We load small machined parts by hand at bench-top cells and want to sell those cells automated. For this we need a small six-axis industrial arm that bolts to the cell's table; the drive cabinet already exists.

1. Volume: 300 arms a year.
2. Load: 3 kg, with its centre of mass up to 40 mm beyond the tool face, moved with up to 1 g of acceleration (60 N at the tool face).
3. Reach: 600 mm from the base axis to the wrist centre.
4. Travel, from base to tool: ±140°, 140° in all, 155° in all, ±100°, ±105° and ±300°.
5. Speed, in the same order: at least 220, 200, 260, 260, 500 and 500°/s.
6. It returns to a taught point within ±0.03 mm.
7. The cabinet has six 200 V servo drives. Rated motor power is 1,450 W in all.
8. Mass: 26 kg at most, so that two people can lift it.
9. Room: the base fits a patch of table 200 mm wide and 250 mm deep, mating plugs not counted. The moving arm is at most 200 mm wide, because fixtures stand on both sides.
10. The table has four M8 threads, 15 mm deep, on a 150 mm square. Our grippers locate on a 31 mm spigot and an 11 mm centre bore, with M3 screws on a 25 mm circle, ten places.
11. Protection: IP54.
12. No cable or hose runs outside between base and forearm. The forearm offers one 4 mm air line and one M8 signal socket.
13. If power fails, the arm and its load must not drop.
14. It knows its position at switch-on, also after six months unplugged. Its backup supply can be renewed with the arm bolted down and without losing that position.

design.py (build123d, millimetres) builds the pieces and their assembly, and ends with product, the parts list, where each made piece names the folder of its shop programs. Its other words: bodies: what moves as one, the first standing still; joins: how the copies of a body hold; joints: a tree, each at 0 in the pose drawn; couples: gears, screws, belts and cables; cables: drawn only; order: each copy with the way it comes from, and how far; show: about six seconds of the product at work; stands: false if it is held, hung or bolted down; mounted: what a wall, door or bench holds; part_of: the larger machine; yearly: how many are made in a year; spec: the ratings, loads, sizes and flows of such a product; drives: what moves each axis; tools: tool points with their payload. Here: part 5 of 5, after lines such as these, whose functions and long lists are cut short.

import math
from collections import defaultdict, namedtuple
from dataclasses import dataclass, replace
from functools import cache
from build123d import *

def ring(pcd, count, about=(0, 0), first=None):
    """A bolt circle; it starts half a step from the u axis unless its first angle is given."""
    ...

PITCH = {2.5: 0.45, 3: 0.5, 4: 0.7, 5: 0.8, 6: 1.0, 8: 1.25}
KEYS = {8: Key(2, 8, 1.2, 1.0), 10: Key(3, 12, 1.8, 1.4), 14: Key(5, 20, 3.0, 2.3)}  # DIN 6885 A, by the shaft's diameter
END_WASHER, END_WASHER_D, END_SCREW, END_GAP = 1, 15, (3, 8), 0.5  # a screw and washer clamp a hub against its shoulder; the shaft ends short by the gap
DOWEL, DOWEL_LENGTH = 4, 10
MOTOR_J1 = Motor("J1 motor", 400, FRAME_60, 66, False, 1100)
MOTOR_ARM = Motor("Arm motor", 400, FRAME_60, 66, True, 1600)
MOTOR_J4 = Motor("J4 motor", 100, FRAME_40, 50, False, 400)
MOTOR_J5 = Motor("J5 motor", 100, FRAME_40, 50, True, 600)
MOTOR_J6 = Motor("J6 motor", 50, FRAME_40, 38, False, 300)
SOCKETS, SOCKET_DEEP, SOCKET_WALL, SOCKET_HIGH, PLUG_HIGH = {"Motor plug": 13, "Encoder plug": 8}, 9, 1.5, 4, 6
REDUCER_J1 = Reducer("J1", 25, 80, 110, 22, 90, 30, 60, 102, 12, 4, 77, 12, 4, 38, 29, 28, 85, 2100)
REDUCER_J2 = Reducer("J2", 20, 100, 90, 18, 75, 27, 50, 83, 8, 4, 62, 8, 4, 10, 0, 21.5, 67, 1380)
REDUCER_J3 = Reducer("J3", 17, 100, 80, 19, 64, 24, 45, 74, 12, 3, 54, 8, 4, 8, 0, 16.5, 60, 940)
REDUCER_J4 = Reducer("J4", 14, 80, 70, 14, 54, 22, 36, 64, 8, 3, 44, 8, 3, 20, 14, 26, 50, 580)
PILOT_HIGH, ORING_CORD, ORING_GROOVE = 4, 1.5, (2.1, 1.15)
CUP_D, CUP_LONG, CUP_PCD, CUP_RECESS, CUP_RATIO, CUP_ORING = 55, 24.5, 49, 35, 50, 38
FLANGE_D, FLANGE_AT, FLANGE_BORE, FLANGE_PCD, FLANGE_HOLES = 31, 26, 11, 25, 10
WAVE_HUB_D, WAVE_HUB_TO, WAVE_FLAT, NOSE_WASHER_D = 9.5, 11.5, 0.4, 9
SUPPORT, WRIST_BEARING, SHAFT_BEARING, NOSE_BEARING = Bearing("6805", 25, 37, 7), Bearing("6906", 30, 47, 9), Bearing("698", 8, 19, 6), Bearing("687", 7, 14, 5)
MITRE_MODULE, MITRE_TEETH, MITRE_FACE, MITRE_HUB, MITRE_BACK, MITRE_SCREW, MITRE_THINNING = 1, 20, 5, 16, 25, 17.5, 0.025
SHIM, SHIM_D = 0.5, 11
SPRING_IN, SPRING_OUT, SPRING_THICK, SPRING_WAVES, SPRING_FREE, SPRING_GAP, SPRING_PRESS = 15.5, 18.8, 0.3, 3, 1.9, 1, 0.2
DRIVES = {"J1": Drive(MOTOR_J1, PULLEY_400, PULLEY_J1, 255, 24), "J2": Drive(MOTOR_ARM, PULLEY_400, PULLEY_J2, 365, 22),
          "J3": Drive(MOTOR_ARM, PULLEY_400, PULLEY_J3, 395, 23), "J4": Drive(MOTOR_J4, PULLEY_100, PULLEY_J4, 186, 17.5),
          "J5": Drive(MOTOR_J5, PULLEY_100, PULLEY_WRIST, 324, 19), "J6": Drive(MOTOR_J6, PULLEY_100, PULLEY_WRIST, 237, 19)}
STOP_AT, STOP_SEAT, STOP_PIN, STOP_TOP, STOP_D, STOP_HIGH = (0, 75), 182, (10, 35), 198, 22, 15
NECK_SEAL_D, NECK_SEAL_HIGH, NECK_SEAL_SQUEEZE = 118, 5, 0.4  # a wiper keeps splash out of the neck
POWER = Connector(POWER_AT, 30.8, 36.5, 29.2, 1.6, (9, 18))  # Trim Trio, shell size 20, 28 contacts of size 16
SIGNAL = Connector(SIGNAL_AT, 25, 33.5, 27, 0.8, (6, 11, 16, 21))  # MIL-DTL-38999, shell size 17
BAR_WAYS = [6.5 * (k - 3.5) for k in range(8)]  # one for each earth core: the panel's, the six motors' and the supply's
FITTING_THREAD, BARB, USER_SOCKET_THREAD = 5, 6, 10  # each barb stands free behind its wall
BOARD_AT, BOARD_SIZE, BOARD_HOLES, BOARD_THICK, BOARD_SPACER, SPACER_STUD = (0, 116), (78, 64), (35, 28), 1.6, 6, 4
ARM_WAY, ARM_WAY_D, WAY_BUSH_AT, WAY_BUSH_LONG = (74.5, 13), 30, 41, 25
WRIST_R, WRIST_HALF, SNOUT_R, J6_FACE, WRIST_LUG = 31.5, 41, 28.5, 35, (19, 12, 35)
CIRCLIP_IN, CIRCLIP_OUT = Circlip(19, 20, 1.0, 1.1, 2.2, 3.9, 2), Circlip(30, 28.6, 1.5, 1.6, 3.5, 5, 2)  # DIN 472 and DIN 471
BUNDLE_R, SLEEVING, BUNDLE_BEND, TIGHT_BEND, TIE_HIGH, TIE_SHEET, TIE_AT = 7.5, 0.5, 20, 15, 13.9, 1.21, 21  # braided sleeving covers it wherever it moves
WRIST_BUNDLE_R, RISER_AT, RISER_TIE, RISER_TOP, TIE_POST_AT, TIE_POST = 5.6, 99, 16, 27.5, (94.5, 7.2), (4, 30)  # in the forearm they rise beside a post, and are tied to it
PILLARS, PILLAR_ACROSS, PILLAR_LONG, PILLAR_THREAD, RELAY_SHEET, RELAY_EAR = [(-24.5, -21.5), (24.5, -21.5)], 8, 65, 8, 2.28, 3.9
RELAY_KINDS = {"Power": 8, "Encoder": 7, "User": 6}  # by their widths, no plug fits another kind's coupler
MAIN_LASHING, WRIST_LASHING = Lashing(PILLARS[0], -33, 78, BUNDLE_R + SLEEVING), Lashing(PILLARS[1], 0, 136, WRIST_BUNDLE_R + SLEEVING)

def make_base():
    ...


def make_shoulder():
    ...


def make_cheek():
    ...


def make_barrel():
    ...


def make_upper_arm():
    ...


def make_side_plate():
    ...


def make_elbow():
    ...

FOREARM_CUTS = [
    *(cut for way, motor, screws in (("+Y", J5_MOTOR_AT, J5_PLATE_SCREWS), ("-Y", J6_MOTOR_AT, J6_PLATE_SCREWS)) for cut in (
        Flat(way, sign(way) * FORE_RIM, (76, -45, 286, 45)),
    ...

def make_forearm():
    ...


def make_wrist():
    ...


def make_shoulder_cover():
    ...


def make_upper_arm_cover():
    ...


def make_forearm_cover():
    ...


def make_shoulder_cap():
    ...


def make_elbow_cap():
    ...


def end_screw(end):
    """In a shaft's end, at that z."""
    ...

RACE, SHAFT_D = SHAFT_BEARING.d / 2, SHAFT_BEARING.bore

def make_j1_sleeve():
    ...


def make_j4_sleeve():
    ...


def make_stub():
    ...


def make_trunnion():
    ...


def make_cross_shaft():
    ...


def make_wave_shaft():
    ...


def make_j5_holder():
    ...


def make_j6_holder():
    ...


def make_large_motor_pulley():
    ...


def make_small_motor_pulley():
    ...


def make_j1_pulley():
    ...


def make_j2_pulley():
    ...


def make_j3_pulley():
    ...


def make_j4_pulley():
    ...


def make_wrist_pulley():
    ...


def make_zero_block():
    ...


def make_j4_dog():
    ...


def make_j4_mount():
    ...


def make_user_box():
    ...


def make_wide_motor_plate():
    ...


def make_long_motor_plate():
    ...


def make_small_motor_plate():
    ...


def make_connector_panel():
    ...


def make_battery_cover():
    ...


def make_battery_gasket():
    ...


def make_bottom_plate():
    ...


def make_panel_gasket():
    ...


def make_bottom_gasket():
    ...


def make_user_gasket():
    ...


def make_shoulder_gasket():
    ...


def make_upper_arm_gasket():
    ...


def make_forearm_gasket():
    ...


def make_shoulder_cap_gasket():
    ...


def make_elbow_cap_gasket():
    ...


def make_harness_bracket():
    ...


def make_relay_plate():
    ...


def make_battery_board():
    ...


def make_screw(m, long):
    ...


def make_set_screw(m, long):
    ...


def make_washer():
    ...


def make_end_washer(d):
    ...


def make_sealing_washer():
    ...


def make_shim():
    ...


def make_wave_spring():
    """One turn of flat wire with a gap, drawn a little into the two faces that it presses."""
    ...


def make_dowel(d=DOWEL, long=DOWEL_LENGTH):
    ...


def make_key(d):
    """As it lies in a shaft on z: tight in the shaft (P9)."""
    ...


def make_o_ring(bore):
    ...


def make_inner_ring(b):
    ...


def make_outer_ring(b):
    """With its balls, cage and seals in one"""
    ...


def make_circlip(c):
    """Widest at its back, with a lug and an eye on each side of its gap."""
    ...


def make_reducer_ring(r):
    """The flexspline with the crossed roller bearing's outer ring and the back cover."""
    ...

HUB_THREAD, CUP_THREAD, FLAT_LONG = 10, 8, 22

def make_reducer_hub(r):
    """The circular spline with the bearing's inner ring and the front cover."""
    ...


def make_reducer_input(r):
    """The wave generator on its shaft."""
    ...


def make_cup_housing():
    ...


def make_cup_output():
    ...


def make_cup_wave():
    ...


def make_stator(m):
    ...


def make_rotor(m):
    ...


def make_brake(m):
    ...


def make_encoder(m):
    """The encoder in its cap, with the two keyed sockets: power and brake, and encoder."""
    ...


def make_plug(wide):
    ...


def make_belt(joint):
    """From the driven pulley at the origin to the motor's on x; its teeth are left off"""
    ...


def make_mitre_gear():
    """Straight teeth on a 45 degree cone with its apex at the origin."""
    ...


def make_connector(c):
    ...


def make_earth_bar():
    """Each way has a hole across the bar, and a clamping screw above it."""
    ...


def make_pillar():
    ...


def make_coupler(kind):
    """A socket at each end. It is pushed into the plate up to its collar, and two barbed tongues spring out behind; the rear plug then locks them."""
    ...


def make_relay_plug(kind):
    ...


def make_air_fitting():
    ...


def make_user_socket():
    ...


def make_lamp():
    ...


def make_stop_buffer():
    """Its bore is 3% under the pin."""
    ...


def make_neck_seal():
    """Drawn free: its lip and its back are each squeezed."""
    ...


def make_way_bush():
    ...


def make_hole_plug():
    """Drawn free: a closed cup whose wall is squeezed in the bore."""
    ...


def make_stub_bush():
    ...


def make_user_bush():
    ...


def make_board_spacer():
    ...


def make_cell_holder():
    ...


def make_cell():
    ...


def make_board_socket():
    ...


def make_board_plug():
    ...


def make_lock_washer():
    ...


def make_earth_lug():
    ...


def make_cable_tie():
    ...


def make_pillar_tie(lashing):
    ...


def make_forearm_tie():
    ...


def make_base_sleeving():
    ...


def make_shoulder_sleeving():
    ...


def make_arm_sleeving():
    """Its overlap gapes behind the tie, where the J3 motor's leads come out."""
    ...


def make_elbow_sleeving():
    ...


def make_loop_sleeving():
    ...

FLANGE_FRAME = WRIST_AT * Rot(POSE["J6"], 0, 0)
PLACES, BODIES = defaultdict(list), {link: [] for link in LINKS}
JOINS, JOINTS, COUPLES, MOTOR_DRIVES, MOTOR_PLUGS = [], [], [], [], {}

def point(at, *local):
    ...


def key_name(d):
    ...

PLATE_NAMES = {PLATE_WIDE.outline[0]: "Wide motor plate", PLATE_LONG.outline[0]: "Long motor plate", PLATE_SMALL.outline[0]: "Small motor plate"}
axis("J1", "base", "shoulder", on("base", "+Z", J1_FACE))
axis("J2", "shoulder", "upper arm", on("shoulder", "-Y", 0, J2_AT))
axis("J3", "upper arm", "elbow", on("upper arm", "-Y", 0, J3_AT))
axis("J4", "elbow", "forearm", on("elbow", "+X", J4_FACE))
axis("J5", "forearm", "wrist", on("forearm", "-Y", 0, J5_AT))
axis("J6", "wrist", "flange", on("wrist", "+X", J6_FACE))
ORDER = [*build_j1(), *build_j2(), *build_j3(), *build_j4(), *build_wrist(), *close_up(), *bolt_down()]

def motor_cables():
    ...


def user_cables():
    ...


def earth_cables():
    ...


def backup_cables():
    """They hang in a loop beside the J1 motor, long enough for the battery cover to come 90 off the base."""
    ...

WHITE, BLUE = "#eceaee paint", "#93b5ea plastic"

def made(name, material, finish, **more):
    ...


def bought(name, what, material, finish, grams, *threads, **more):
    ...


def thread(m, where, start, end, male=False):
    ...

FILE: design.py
def pieces():
    table = {}
    for name in ("Base", "Shoulder", "Cheek", "Barrel", "Upper arm", "Side plate", "Elbow", "Forearm", "Wrist"):
        table |= made(name, "aluminium A356", WHITE)  # aged to T6 before machining; that step is left out
    for name in ("Shoulder", "Upper arm", "Forearm"):
        table |= made(f"{name} cover", "ABS", BLUE) | made(f"{name} gasket", "foam", "grey rubber")  # closed-cell EPDM sponge
    for name in ("Shoulder cap", "Elbow cap"):
        table |= made(name, "ABS", "#eceaee plastic") | made(f"{name} gasket", "foam", "grey rubber")
    for name in ("Panel gasket", "Battery gasket", "Bottom gasket", "User gasket"):
        table |= made(name, "rubber NBR", "grey rubber")
    for name in ("Large motor pulley", "Small motor pulley", "J1 pulley", "J2 pulley", "J3 pulley", "J4 pulley", "Wrist pulley", "J4 mount", "J5 holder", "J6 holder", "Trunnion"):
        table |= made(name, "aluminium 6061-T6", "aluminium")
    for name in ("Stub", "Wave shaft", "Cross shaft"):
        table |= made(name, "steel C45", "blackened steel")
    for name in PLATE_NAMES.values():
        table |= made(name, "mild steel S235", "zinc steel")
    table |= made("Zero block", "aluminium 6061-T6", WHITE) | made("User box", "aluminium 6061-T6", WHITE) | made("J4 dog", "brass C360", "brass")
    table |= made("J1 sleeve", "acetal (POM)", "white plastic") | made("J4 sleeve", "acetal (POM)", "white plastic")
    for name in ("Connector panel", "Battery cover", "Bottom plate"):
        table |= made(name, "aluminium 5052-H32", "aluminium")
    table |= made("Harness bracket", "steel DC01", "zinc steel") | made("Relay plate", "steel DC01", "zinc steel") | made("Battery board", "FR4", "green plastic")
    for m in (MOTOR_J1, MOTOR_ARM, MOTOR_J4, MOTOR_J5, MOTOR_J6):
        what = f"AC servo motor 200 V {m.watts} W, {m.frame.side} mm frame, keyed shaft, with 17-bit absolute encoder" + " and 24 V brake" * m.braked
        shares = {"stator": 0.5, "rotor": 0.15, "brake": 0.3, "encoder": 0.05} if m.braked else {"stator": 0.72, "rotor": 0.2, "encoder": 0.08}
        looks = {"stator": ("steel", "#26272b paint"), "rotor": ("steel", "steel"), "brake": ("steel", "aluminium"), "encoder": ("PBT-GF30", "#a02422 plastic")}
        for part, share in shares.items():
            table |= bought(f"{m.name} {part}", what, *looks[part], share * m.grams)
    for r in (REDUCER_J1, REDUCER_J2, REDUCER_J3, REDUCER_J4):
        what = f"sealed high-torque strain wave reducer with crossed roller bearing, size {r.size}, {r.ratio}:1, " + ("hollow shaft" if r.bore else "keyed input shaft")
        share = 0.15 if r.bore else 0.12
        table |= bought(f"{r.name} reducer ring", what, "steel", "blackened steel", 0.41 * r.grams)
        end = [] if r.bore else [thread(END_SCREW[0], (0, 0), r.length + r.reach, end_screw(r.length + r.reach).tapped().floor)]
        table |= bought(f"{r.name} wave generator", what, "steel", "steel", share * r.grams, *end)
        table |= bought(f"{r.name} reducer hub", what, "steel", "steel", (0.59 - share) * r.grams, *(thread(r.hub_m, p, r.length, r.length - HUB_THREAD) for p in ring(r.hub_pcd, r.hub_count)))
    what = f"flat strain wave reducer with crossed roller bearing, size 14, {CUP_RATIO}:1, with a 14 H7 bearing seat in its output, its wave generator supplied loose with a D-bore of 8"
    table |= bought("Wrist reducer housing", what, "steel", "#161618 paint", 245, *(thread(3, p, 0, CUP_THREAD) for p in ring(CUP_PCD, 6)))
    table |= bought("Wrist reducer output", what, "steel", "#161618 paint", 65, *(thread(3, p, FLANGE_AT, FLANGE_AT - CUP_THREAD) for p in ring(FLANGE_PCD, FLANGE_HOLES)))
    table |= bought("Wrist wave generator", what, "steel", "steel", 40)
    for joint, drive in DRIVES.items():
        b = drive.driver.belting
        table |= bought(f"{joint} belt", f"timing belt HTD {drive.belt}-{b.pitch}M-{b.wide}", "rubber", "black rubber", drive.belt * b.wide * b.pitch / 1400)
    for b in (SUPPORT, SHAFT_BEARING):  # the sealed kind, 2RS
        table |= {f"Bearing {b.name} {part} ring": {"bought": f"BEARING {b.name}"} for part in ("outer", "inner")}
    for b, what, masses in ((WRIST_BEARING, "6906-2RS C3", (32, 16)), (NOSE_BEARING, "687-ZZ", (2, 1))):
        for part, grams in zip(("outer", "inner"), masses):
            table |= bought(f"Bearing {b.name} {part} ring", f"ball bearing {what} {b.bore} x {b.d} x {b.wide}", "steel", "steel", grams)
    for name in PLACES:
        kind, _, size = name.rpartition(" ")
        standard = {"Screw": f"ISO4762 {size}", "Set screw": f"ISO4026 {size}", "Washer": f"ISO7089 {size}", "O-ring": f"ORING {size}x{ORING_CORD}"}.get(kind)
        table |= {name: {"bought": standard}} if standard else {}
    for name, (d, long) in (("Dowel", (DOWEL, DOWEL_LENGTH)), ("Stop pin", STOP_PIN), ("Tie post", TIE_POST)):
        table[name] = {"bought": f"ISO2338 {d}x{long}"}
    for name in ("Screw M3x10", "Screw M3x12", "Screw M3x16", "Screw M8x35"):
        table[name]["finish"] = "zinc steel"
    table["Screw M8x35"]["hosted"] = True
    for d, k in KEYS.items():
        table |= bought(key_name(d), f"parallel key DIN 6885 A {k.wide} x {k.wide} x {k.long}", "steel", "steel", 0.0075 * k.wide ** 2 * k.long)
    for name, d, grams in (("End washer", END_WASHER_D, 1.3), ("Nose washer", NOSE_WASHER_D, 0.4)):
        table |= bought(name, f"large washer 3.2 x {d} x {END_WASHER}", "steel", "zinc steel", grams)
    table |= bought("Shim", f"shim ring {SHAFT_D} x {SHIM_D} x {SHIM}", "spring steel", "steel", 0.2) | {"Sealing washer": {"bought": "NYLON M5"}}
    table |= bought("Wave spring", f"wave spring washer for bearing preload {SPRING_IN} x {SPRING_OUT} x {SPRING_THICK}, {SPRING_FREE} free, 40 N at {SPRING_GAP}", "spring steel", "blackened steel", 0.2, flexible=True)
    table |= bought("Mitre gear", "mitre gear, module 1, 20 teeth, case-hardened, bore 8 with keyway", "steel", "steel", 16, {"male": False, "d": 3, "pitch": PITCH[3], "from": [MITRE_HUB / 2, 0, MITRE_SCREW], "to": [SHAFT_D / 2, 0, MITRE_SCREW]})
    table |= bought("Circlip 19", "circlip DIN 472 19 x 1", "spring steel", "blackened steel", 0.8, flexible=True) | bought("Circlip 30", "circlip DIN 471 30 x 1.5", "spring steel", "blackened steel", 3.3, flexible=True)
    table |= bought("Motor plug", "keyed, latching motor plug, 6 poles at 3 mm, 250 V 8.5 A, crimp contacts", "PA6", "black plastic", 2)
    table |= bought("Encoder plug", "keyed, latching encoder plug, 6 poles at 1.5 mm, crimp contacts", "PA6", "white plastic", 1)
    table |= bought("Power connector", "circular flange connector for motor power and brakes, size 20, 28 poles, 250 V 13 A, keying N, IP67 with its gasket", "aluminium", "#4a5040 paint", 65)
    table |= bought("Signal connector", "circular flange connector for encoders and user lines, size 17, 55 poles, keying A, IP67 with its gasket", "aluminium", "#4a5040 paint", 45)
    table |= bought("Air fitting", "push-in fitting M5 for 4 mm tube, with barb", "brass", "nickel", 5, thread(5, (0, 0), 0, -FITTING_THREAD, True))
    table |= bought("User socket", "panel socket M8 for user signals", "brass", "brass", 7, thread(8, (0, 0), 0, -USER_SOCKET_THREAD, True))
    table |= bought("Neck seal", f"wiper seal {REDUCER_J1.d} x {NECK_SEAL_D} x {NECK_SEAL_HIGH}, NBR", "rubber", "black rubber", 8)
    table |= bought("Way bush", f"polymer plain bush {ARM_WAY_D - 4} x {ARM_WAY_D} x {WAY_BUSH_LONG}", "PA6", "black plastic", 5)
    table |= bought("Servo lamp", "indicator lamp M8, green LED 24 V 0.3 W", "PC", "#39c79b plastic", 3, thread(8, (0, 0), 0, -12, True))
    table |= bought("Stop buffer", f"polyurethane spring {STOP_PIN[0]} x {STOP_D} x {STOP_HIGH}, 90 Shore A", "TPU", "black plastic", 5.4)
    table |= bought("Hole plug", "closed sealing plug for a 12 mm bore, NBR 60 Shore A, IP67", "rubber NBR", "white rubber", 0.8)
    table |= bought("Stub bush", "snap-in cable bush for a 20 mm hole", "PA6", "black plastic", 1.5, flexible=True) | bought("User bush", "polymer flange bush 10 x 12 x 10", "PA6", "black plastic", 0.5)
    table |= bought("Board spacer", "hexagon spacer M3 x 6, male and female", "brass", "brass", 1.2, thread(3, (0, 0), 0, -SPACER_STUD, True), thread(3, (0, 0), BOARD_SPACER, 1))
    table |= bought("Cell holder", "holder for one AA cell, Keystone 2460", "PP", "black plastic", 5) | bought("Backup cell", "primary cell ER14505, 3.6 V 2.6 Ah", "steel", "#5a3fa0 plastic", 18)
    table |= bought("Board socket", "keyed header JST XH, 2 poles", "PA6", "white plastic", 0.4) | bought("Earth lug", "ring terminal M4 for the earth wire", "copper", "tin", 1)
    table |= bought("Board plug", "keyed plug JST XHP, 2 poles", "PA6", "white plastic", 0.2) | bought("Lock washer", "toothed lock washer DIN 6797 A 4.3", "spring steel", "zinc steel", 0.1)
    table |= bought("Earth bar", f"brass earth bar, {len(BAR_WAYS)} screw ways to 6 mm2, for two M4", "brass", "brass", 38)
    table |= bought("Pillar", f"hexagon spacer M4 x {PILLAR_LONG}, {PILLAR_ACROSS} across flats, male and female", "steel", "zinc steel", 28,
                    thread(4, (0, 0), 0, -PILLAR_THREAD, True), thread(4, (0, 0), PILLAR_LONG, PILLAR_LONG - PILLAR_THREAD - 2))
    for kind, poles in zip(RELAY_KINDS, ("6 poles at 2 mm, 250 V 3 A", "8 poles at 1.25 mm, 50 V 1 A", "6 poles at 1.5 mm, 50 V 1 A")):
        table |= bought(f"{kind} coupler", f"snap-in relay coupler with a keyed socket at each end, {poles}", "PA6", "black plastic", 0.8, flexible=True)
        table |= bought(f"{kind} relay plug", f"keyed, latching relay plug, {poles}, crimp contacts", "PA6", "white plastic", 0.4)
    for name, r, long in (("Base", BUNDLE_R, 155), ("Shoulder", BUNDLE_R, 205), ("Arm", BUNDLE_R, 435), ("Elbow", BUNDLE_R, 60), ("Loop", WRIST_BUNDLE_R, 195)):
        table |= bought(f"{name} sleeving", f"self-wrapping braided polyester sleeving for a bundle of {2 * r:g}, cut to {long}", "PET", "black plastic", 0.003 * r * long, flexible=True)
    for name in ("Cable tie", "Elbow tie", "Loop tie", "Forearm tie"):
        table |= bought(name, "cable tie 2.5 mm", "PA6", "white plastic", 0.3, flexible=True)
    return table


if __name__ == "__main__":
    assembly = Compound(children=[
        PLACES["Base"][0] * make_base(),  # Base-1
        PLACES["Shoulder"][0] * make_shoulder(),  # Shoulder-1
        PLACES["Cheek"][0] * make_cheek(),  # Cheek-1
        PLACES["Barrel"][0] * make_barrel(),  # Barrel-1
        PLACES["Upper arm"][0] * make_upper_arm(),  # Upper arm-1
        PLACES["Side plate"][0] * make_side_plate(),  # Side plate-1
        PLACES["Elbow"][0] * make_elbow(),  # Elbow-1
        PLACES["Forearm"][0] * make_forearm(),  # Forearm-1
        PLACES["Wrist"][0] * make_wrist(),  # Wrist-1
        *[at * make_shoulder_cover() for at in PLACES["Shoulder cover"]],  # Shoulder cover
        *[at * make_shoulder_gasket() for at in PLACES["Shoulder gasket"]],  # Shoulder gasket
        *[at * make_upper_arm_cover() for at in PLACES["Upper arm cover"]],  # Upper arm cover
        *[at * make_upper_arm_gasket() for at in PLACES["Upper arm gasket"]],  # Upper arm gasket
        *[at * make_forearm_cover() for at in PLACES["Forearm cover"]],  # Forearm cover
        *[at * make_forearm_gasket() for at in PLACES["Forearm gasket"]],  # Forearm gasket
        PLACES["Shoulder cap"][0] * make_shoulder_cap(),  # Shoulder cap-1
        PLACES["Shoulder cap gasket"][0] * make_shoulder_cap_gasket(),  # Shoulder cap gasket-1
        PLACES["Elbow cap"][0] * make_elbow_cap(),  # Elbow cap-1
        PLACES["Elbow cap gasket"][0] * make_elbow_cap_gasket(),  # Elbow cap gasket-1
        PLACES["Panel gasket"][0] * make_panel_gasket(),  # Panel gasket-1
        PLACES["Battery gasket"][0] * make_battery_gasket(),  # Battery gasket-1
        PLACES["Bottom gasket"][0] * make_bottom_gasket(),  # Bottom gasket-1
        PLACES["User gasket"][0] * make_user_gasket(),  # User gasket-1
        *[at * make_large_motor_pulley() for at in PLACES["Large motor pulley"]],  # Large motor pulley
        *[at * make_small_motor_pulley() for at in PLACES["Small motor pulley"]],  # Small motor pulley
        PLACES["J1 pulley"][0] * make_j1_pulley(),  # J1 pulley-1
        PLACES["J2 pulley"][0] * make_j2_pulley(),  # J2 pulley-1
        PLACES["J3 pulley"][0] * make_j3_pulley(),  # J3 pulley-1
        PLACES["J4 pulley"][0] * make_j4_pulley(),  # J4 pulley-1
        *[at * make_wrist_pulley() for at in PLACES["Wrist pulley"]],  # Wrist pulley
        PLACES["J4 mount"][0] * make_j4_mount(),  # J4 mount-1
        PLACES["J5 holder"][0] * make_j5_holder(),  # J5 holder-1
        PLACES["J6 holder"][0] * make_j6_holder(),  # J6 holder-1
        PLACES["Trunnion"][0] * make_trunnion(),  # Trunnion-1
        *[at * make_stub() for at in PLACES["Stub"]],  # Stub
        *[at * make_wave_shaft() for at in PLACES["Wave shaft"]],  # Wave shaft
        PLACES["Cross shaft"][0] * make_cross_shaft(),  # Cross shaft-1
        *[at * make_wide_motor_plate() for at in PLACES["Wide motor plate"]],  # Wide motor plate
        PLACES["Long motor plate"][0] * make_long_motor_plate(),  # Long motor plate-1
        *[at * make_small_motor_plate() for at in PLACES["Small motor plate"]],  # Small motor plate
        PLACES["Zero block"][0] * make_zero_block(),  # Zero block-1
        PLACES["User box"][0] * make_user_box(),  # User box-1
        PLACES["J4 dog"][0] * make_j4_dog(),  # J4 dog-1
        PLACES["J1 sleeve"][0] * make_j1_sleeve(),  # J1 sleeve-1
        PLACES["J4 sleeve"][0] * make_j4_sleeve(),  # J4 sleeve-1
        PLACES["Connector panel"][0] * make_connector_panel(),  # Connector panel-1
        PLACES["Battery cover"][0] * make_battery_cover(),  # Battery cover-1
        PLACES["Bottom plate"][0] * make_bottom_plate(),  # Bottom plate-1
        PLACES["Relay plate"][0] * make_relay_plate(),  # Relay plate-1
        *[at * make_harness_bracket() for at in PLACES["Harness bracket"]],  # Harness bracket
        PLACES["Battery board"][0] * make_battery_board(),  # Battery board-1
        PLACES["J1 motor stator"][0] * make_stator(MOTOR_J1),  # J1 motor stator-1
        PLACES["J1 motor rotor"][0] * make_rotor(MOTOR_J1),  # J1 motor rotor-1
        PLACES["J1 motor encoder"][0] * make_encoder(MOTOR_J1),  # J1 motor encoder-1
        *[at * make_stator(MOTOR_ARM) for at in PLACES["Arm motor stator"]],  # Arm motor stator
        *[at * make_rotor(MOTOR_ARM) for at in PLACES["Arm motor rotor"]],  # Arm motor rotor
        *[at * make_brake(MOTOR_ARM) for at in PLACES["Arm motor brake"]],  # Arm motor brake
        *[at * make_encoder(MOTOR_ARM) for at in PLACES["Arm motor encoder"]],  # Arm motor encoder
        PLACES["J4 motor stator"][0] * make_stator(MOTOR_J4),  # J4 motor stator-1
        PLACES["J4 motor rotor"][0] * make_rotor(MOTOR_J4),  # J4 motor rotor-1
        PLACES["J4 motor encoder"][0] * make_encoder(MOTOR_J4),  # J4 motor encoder-1
        PLACES["J5 motor stator"][0] * make_stator(MOTOR_J5),  # J5 motor stator-1
        PLACES["J5 motor rotor"][0] * make_rotor(MOTOR_J5),  # J5 motor rotor-1
        PLACES["J5 motor brake"][0] * make_brake(MOTOR_J5),  # J5 motor brake-1
        PLACES["J5 motor encoder"][0] * make_encoder(MOTOR_J5),  # J5 motor encoder-1
        PLACES["J6 motor stator"][0] * make_stator(MOTOR_J6),  # J6 motor stator-1
        PLACES["J6 motor rotor"][0] * make_rotor(MOTOR_J6),  # J6 motor rotor-1
        PLACES["J6 motor encoder"][0] * make_encoder(MOTOR_J6),  # J6 motor encoder-1
        PLACES["J1 reducer ring"][0] * make_reducer_ring(REDUCER_J1),  # J1 reducer ring-1
        PLACES["J1 wave generator"][0] * make_reducer_input(REDUCER_J1),  # J1 wave generator-1
        PLACES["J1 reducer hub"][0] * make_reducer_hub(REDUCER_J1),  # J1 reducer hub-1
        PLACES["J2 reducer ring"][0] * make_reducer_ring(REDUCER_J2),  # J2 reducer ring-1
        PLACES["J2 wave generator"][0] * make_reducer_input(REDUCER_J2),  # J2 wave generator-1
        PLACES["J2 reducer hub"][0] * make_reducer_hub(REDUCER_J2),  # J2 reducer hub-1
        PLACES["J3 reducer ring"][0] * make_reducer_ring(REDUCER_J3),  # J3 reducer ring-1
        PLACES["J3 wave generator"][0] * make_reducer_input(REDUCER_J3),  # J3 wave generator-1
        PLACES["J3 reducer hub"][0] * make_reducer_hub(REDUCER_J3),  # J3 reducer hub-1
        PLACES["J4 reducer ring"][0] * make_reducer_ring(REDUCER_J4),  # J4 reducer ring-1
        PLACES["J4 wave generator"][0] * make_reducer_input(REDUCER_J4),  # J4 wave generator-1
        PLACES["J4 reducer hub"][0] * make_reducer_hub(REDUCER_J4),  # J4 reducer hub-1
        *[at * make_cup_housing() for at in PLACES["Wrist reducer housing"]],  # Wrist reducer housing
        *[at * make_cup_output() for at in PLACES["Wrist reducer output"]],  # Wrist reducer output
        *[at * make_cup_wave() for at in PLACES["Wrist wave generator"]],  # Wrist wave generator
        PLACES["J1 belt"][0] * make_belt("J1"),  # J1 belt-1
        PLACES["J2 belt"][0] * make_belt("J2"),  # J2 belt-1
        PLACES["J3 belt"][0] * make_belt("J3"),  # J3 belt-1
        PLACES["J4 belt"][0] * make_belt("J4"),  # J4 belt-1
        PLACES["J5 belt"][0] * make_belt("J5"),  # J5 belt-1
        PLACES["J6 belt"][0] * make_belt("J6"),  # J6 belt-1
        *[at * make_outer_ring(SUPPORT) for at in PLACES["Bearing 6805 outer ring"]],  # Bearing 6805 outer ring
        *[at * make_inner_ring(SUPPORT) for at in PLACES["Bearing 6805 inner ring"]],  # Bearing 6805 inner ring
        *[at * make_outer_ring(SHAFT_BEARING) for at in PLACES["Bearing 698 outer ring"]],  # Bearing 698 outer ring
        *[at * make_inner_ring(SHAFT_BEARING) for at in PLACES["Bearing 698 inner ring"]],  # Bearing 698 inner ring
        PLACES["Bearing 6906 outer ring"][0] * make_outer_ring(WRIST_BEARING),  # Bearing 6906 outer ring-1
        PLACES["Bearing 6906 inner ring"][0] * make_inner_ring(WRIST_BEARING),  # Bearing 6906 inner ring-1
        *[at * make_outer_ring(NOSE_BEARING) for at in PLACES["Bearing 687 outer ring"]],  # Bearing 687 outer ring
        *[at * make_inner_ring(NOSE_BEARING) for at in PLACES["Bearing 687 inner ring"]],  # Bearing 687 inner ring
        PLACES["O-ring 85"][0] * make_o_ring(85),  # O-ring 85-1
        PLACES["O-ring 67"][0] * make_o_ring(67),  # O-ring 67-1
        PLACES["O-ring 60"][0] * make_o_ring(60),  # O-ring 60-1
        PLACES["O-ring 50"][0] * make_o_ring(50),  # O-ring 50-1
        *[at * make_o_ring(38) for at in PLACES["O-ring 38"]],  # O-ring 38
        *[at * make_washer() for at in PLACES["Washer M8"]],  # Washer M8
        *[at * make_dowel() for at in PLACES["Dowel"]],  # Dowel
        *[at * make_mitre_gear() for at in PLACES["Mitre gear"]],  # Mitre gear
        PLACES["Circlip 19"][0] * make_circlip(CIRCLIP_IN),  # Circlip 19-1
        PLACES["Circlip 30"][0] * make_circlip(CIRCLIP_OUT),  # Circlip 30-1
        *[at * make_key(8) for at in PLACES["Key 2x8"]],  # Key 2x8
        PLACES["Key 3x12"][0] * make_key(10),  # Key 3x12-1
        *[at * make_key(14) for at in PLACES["Key 5x20"]],  # Key 5x20
        *[at * make_end_washer(END_WASHER_D) for at in PLACES["End washer"]],  # End washer
        *[at * make_end_washer(NOSE_WASHER_D) for at in PLACES["Nose washer"]],  # Nose washer
        *[at * make_shim() for at in PLACES["Shim"]],  # Shim
        *[at * make_wave_spring() for at in PLACES["Wave spring"]],  # Wave spring
        PLACES["Sealing washer"][0] * make_sealing_washer(),  # Sealing washer-1
        *[at * make_plug(SOCKETS["Motor plug"]) for at in PLACES["Motor plug"]],  # Motor plug
        *[at * make_plug(SOCKETS["Encoder plug"]) for at in PLACES["Encoder plug"]],  # Encoder plug
        PLACES["Power connector"][0] * make_connector(POWER),  # Power connector-1
        PLACES["Signal connector"][0] * make_connector(SIGNAL),  # Signal connector-1
        *[at * make_air_fitting() for at in PLACES["Air fitting"]],  # Air fitting
        PLACES["User socket"][0] * make_user_socket(),  # User socket-1
        PLACES["Servo lamp"][0] * make_lamp(),  # Servo lamp-1
        PLACES["Stop buffer"][0] * make_stop_buffer(),  # Stop buffer-1
        PLACES["Stop pin"][0] * make_dowel(*STOP_PIN),  # Stop pin-1
        PLACES["Tie post"][0] * make_dowel(*TIE_POST),  # Tie post-1
        PLACES["Neck seal"][0] * make_neck_seal(),  # Neck seal-1
        PLACES["Way bush"][0] * make_way_bush(),  # Way bush-1
        *[at * make_hole_plug() for at in PLACES["Hole plug"]],  # Hole plug
        *[at * make_stub_bush() for at in PLACES["Stub bush"]],  # Stub bush
        PLACES["User bush"][0] * make_user_bush(),  # User bush-1
        *[at * make_board_spacer() for at in PLACES["Board spacer"]],  # Board spacer
        *[at * make_cell_holder() for at in PLACES["Cell holder"]],  # Cell holder
        *[at * make_cell() for at in PLACES["Backup cell"]],  # Backup cell
        *[at * make_board_socket() for at in PLACES["Board socket"]],  # Board socket
        PLACES["Earth lug"][0] * make_earth_lug(),  # Earth lug-1
        *[at * make_board_plug() for at in PLACES["Board plug"]],  # Board plug
        *[at * make_lock_washer() for at in PLACES["Lock washer"]],  # Lock washer
        PLACES["Earth bar"][0] * make_earth_bar(),  # Earth bar-1
        *[at * make_pillar() for at in PLACES["Pillar"]],  # Pillar
        *[at * make_coupler("Power") for at in PLACES["Power coupler"]],  # Power coupler
        *[at * make_coupler("Encoder") for at in PLACES["Encoder coupler"]],  # Encoder coupler
        PLACES["User coupler"][0] * make_coupler("User"),  # User coupler-1
        *[at * make_relay_plug("Power") for at in PLACES["Power relay plug"]],  # Power relay plug
        *[at * make_relay_plug("Encoder") for at in PLACES["Encoder relay plug"]],  # Encoder relay plug
        *[at * make_relay_plug("User") for at in PLACES["User relay plug"]],  # User relay plug
        PLACES["Base sleeving"][0] * make_base_sleeving(),  # Base sleeving-1
        PLACES["Shoulder sleeving"][0] * make_shoulder_sleeving(),  # Shoulder sleeving-1
        PLACES["Arm sleeving"][0] * make_arm_sleeving(),  # Arm sleeving-1
        PLACES["Elbow sleeving"][0] * make_elbow_sleeving(),  # Elbow sleeving-1
        PLACES["Loop sleeving"][0] * make_loop_sleeving(),  # Loop sleeving-1
        *[at * make_cable_tie() for at in PLACES["Cable tie"]],  # Cable tie
        PLACES["Elbow tie"][0] * make_pillar_tie(MAIN_LASHING),  # Elbow tie-1
        PLACES["Loop tie"][0] * make_pillar_tie(WRIST_LASHING),  # Loop tie-1
        PLACES["Forearm tie"][0] * make_forearm_tie(),  # Forearm tie-1
        *[at * make_screw(2.5, 10) for at in PLACES["Screw M2.5x10"]],  # Screw M2.5x10
        *[at * make_screw(3, 6) for at in PLACES["Screw M3x6"]],  # Screw M3x6
        *[at * make_screw(3, 8) for at in PLACES["Screw M3x8"]],  # Screw M3x8
        *[at * make_screw(3, 10) for at in PLACES["Screw M3x10"]],  # Screw M3x10
        *[at * make_screw(3, 12) for at in PLACES["Screw M3x12"]],  # Screw M3x12
        *[at * make_screw(3, 16) for at in PLACES["Screw M3x16"]],  # Screw M3x16
        *[at * make_screw(3, 20) for at in PLACES["Screw M3x20"]],  # Screw M3x20
        *[at * make_screw(3, 25) for at in PLACES["Screw M3x25"]],  # Screw M3x25
        *[at * make_screw(3, 30) for at in PLACES["Screw M3x30"]],  # Screw M3x30
        PLACES["Screw M4x6"][0] * make_screw(4, 6),  # Screw M4x6-1
        *[at * make_screw(4, 10) for at in PLACES["Screw M4x10"]],  # Screw M4x10
        *[at * make_screw(4, 12) for at in PLACES["Screw M4x12"]],  # Screw M4x12
        *[at * make_screw(4, 14) for at in PLACES["Screw M4x14"]],  # Screw M4x14
        *[at * make_screw(4, 16) for at in PLACES["Screw M4x16"]],  # Screw M4x16
        *[at * make_screw(4, 25) for at in PLACES["Screw M4x25"]],  # Screw M4x25
        *[at * make_screw(4, 30) for at in PLACES["Screw M4x30"]],  # Screw M4x30
        PLACES["Screw M5x8"][0] * make_screw(5, 8),  # Screw M5x8-1
        *[at * make_screw(5, 12) for at in PLACES["Screw M5x12"]],  # Screw M5x12
        *[at * make_screw(5, 14) for at in PLACES["Screw M5x14"]],  # Screw M5x14
        *[at * make_screw(6, 20) for at in PLACES["Screw M6x20"]],  # Screw M6x20
        *[at * make_screw(8, 35) for at in PLACES["Screw M8x35"]],  # Screw M8x35
        *[at * make_set_screw(3, 3) for at in PLACES["Set screw M3x3"]],  # Set screw M3x3
        *[at * make_set_screw(3, 4) for at in PLACES["Set screw M3x4"]],  # Set screw M3x4
        *[at * make_set_screw(3, 5) for at in PLACES["Set screw M3x5"]],  # Set screw M3x5
        *[at * make_set_screw(4, 5) for at in PLACES["Set screw M4x5"]],  # Set screw M4x5
        *[at * make_set_screw(4, 6) for at in PLACES["Set screw M4x6"]],  # Set screw M4x6
    ])

# Supply, from the cabinet (left out; it holds the breaker, and each drive limits its motor's current) to the two connectors on the base:
#   motor power   6 x 3-phase 200 V from the six drives: J1, J2, J3 2.6 A (7.8 A peak) in AWG 20 cores (0.5 mm2, 1.5 across); J4, J5 0.9 A (2.8) and J6 0.6 A (2.1)
#                 in AWG 24 (0.2 mm2, 1.15 across), all for 600 V; one orange lead each, with an earth core of the same size, which bonds the link through the motor's frame and bare seat
#   brakes        24 V 0.9 A from the brake outputs, two more AWG 24 cores in the orange leads of J2, J3 and J5; the stop circuit cuts the drives and this rail
#   encoders      5 V 0.6 A and a serial pair from each drive; one black lead each, twisted pairs of AWG 28 (0.75 across) in a braid
#   backup        3.6 V 0.3 mA from the battery board (a diode a cell, 33 mA at most in a short); a red pair from each of its six outlets is the third pair of one black lead
#   lamp, user    24 V 1 A from the I/O board; a red and a grey lead to the servo lamp, a grey cable to the user socket; the blue tube takes air to the fitting beside it
#   earth         a green lead from the power connector to the earth bar; from a way of its own there, each motor's earth core, and a lead to the lug on the bare panel
# The power connector has 25 of its 28 poles in use: 18 phases, 6 brake cores and the earth. The leads of J5, J6 and the user, and the air tube, break at the relay plate in the elbow.
product = {
    "name": "Six-axis industrial robot arm, 3 kg, 600 mm", "yearly": 300, "pieces": pieces(), "bodies": BODIES, "joins": JOINS, "joints": JOINTS, "couples": COUPLES,
    "drives": MOTOR_DRIVES, "tools": [{"on": "Wrist reducer output-2", "at": point(FLANGE_FRAME, J6_FACE + FLANGE_AT, 0, 0), "payload_kg": 3}],
    "cables": [*motor_cables(), *user_cables(), *earth_cables(), *backup_cables()],
    "order": ORDER, "stands": False, "mounted": ["Base-1", *(f"Screw M8x35-{k}" for k in range(1, 5))], "part_of": "machine table",
    "show": [{"move": {"J1": -75, "J2": -45, "J3": 30, "J5": -25}, "seconds": 1.3},
             {"move": {"J2": -88, "J3": 28, "J5": -26}, "seconds": 0.8},
             {"move": {"J2": -45, "J3": 45, "J6": 90}, "seconds": 0.7},
             {"move": {"J1": 95, "J3": 70, "J4": 90, "J5": 70}, "seconds": 1.4},
             {"move": {"J2": -88, "J3": 28, "J4": 3, "J5": -26, "J6": -180}, "seconds": 1},
             {"move": {"J1": 0, "J2": 0, "J3": 0, "J4": 0, "J5": 0, "J6": 0}, "seconds": 1.3}],
    "spec": {"grams": 23000, "volts": 200, "watts": 1450, "ip": 54, "loads": [{"on": "Wrist reducer output-2", "newtons": 60, "way": [0, 0, -1]}],  # 3 kg at 2 g
             "mates": [["Wrist reducer output-2", "PCD 25"], ["Base-1", "holes 150"]]}}
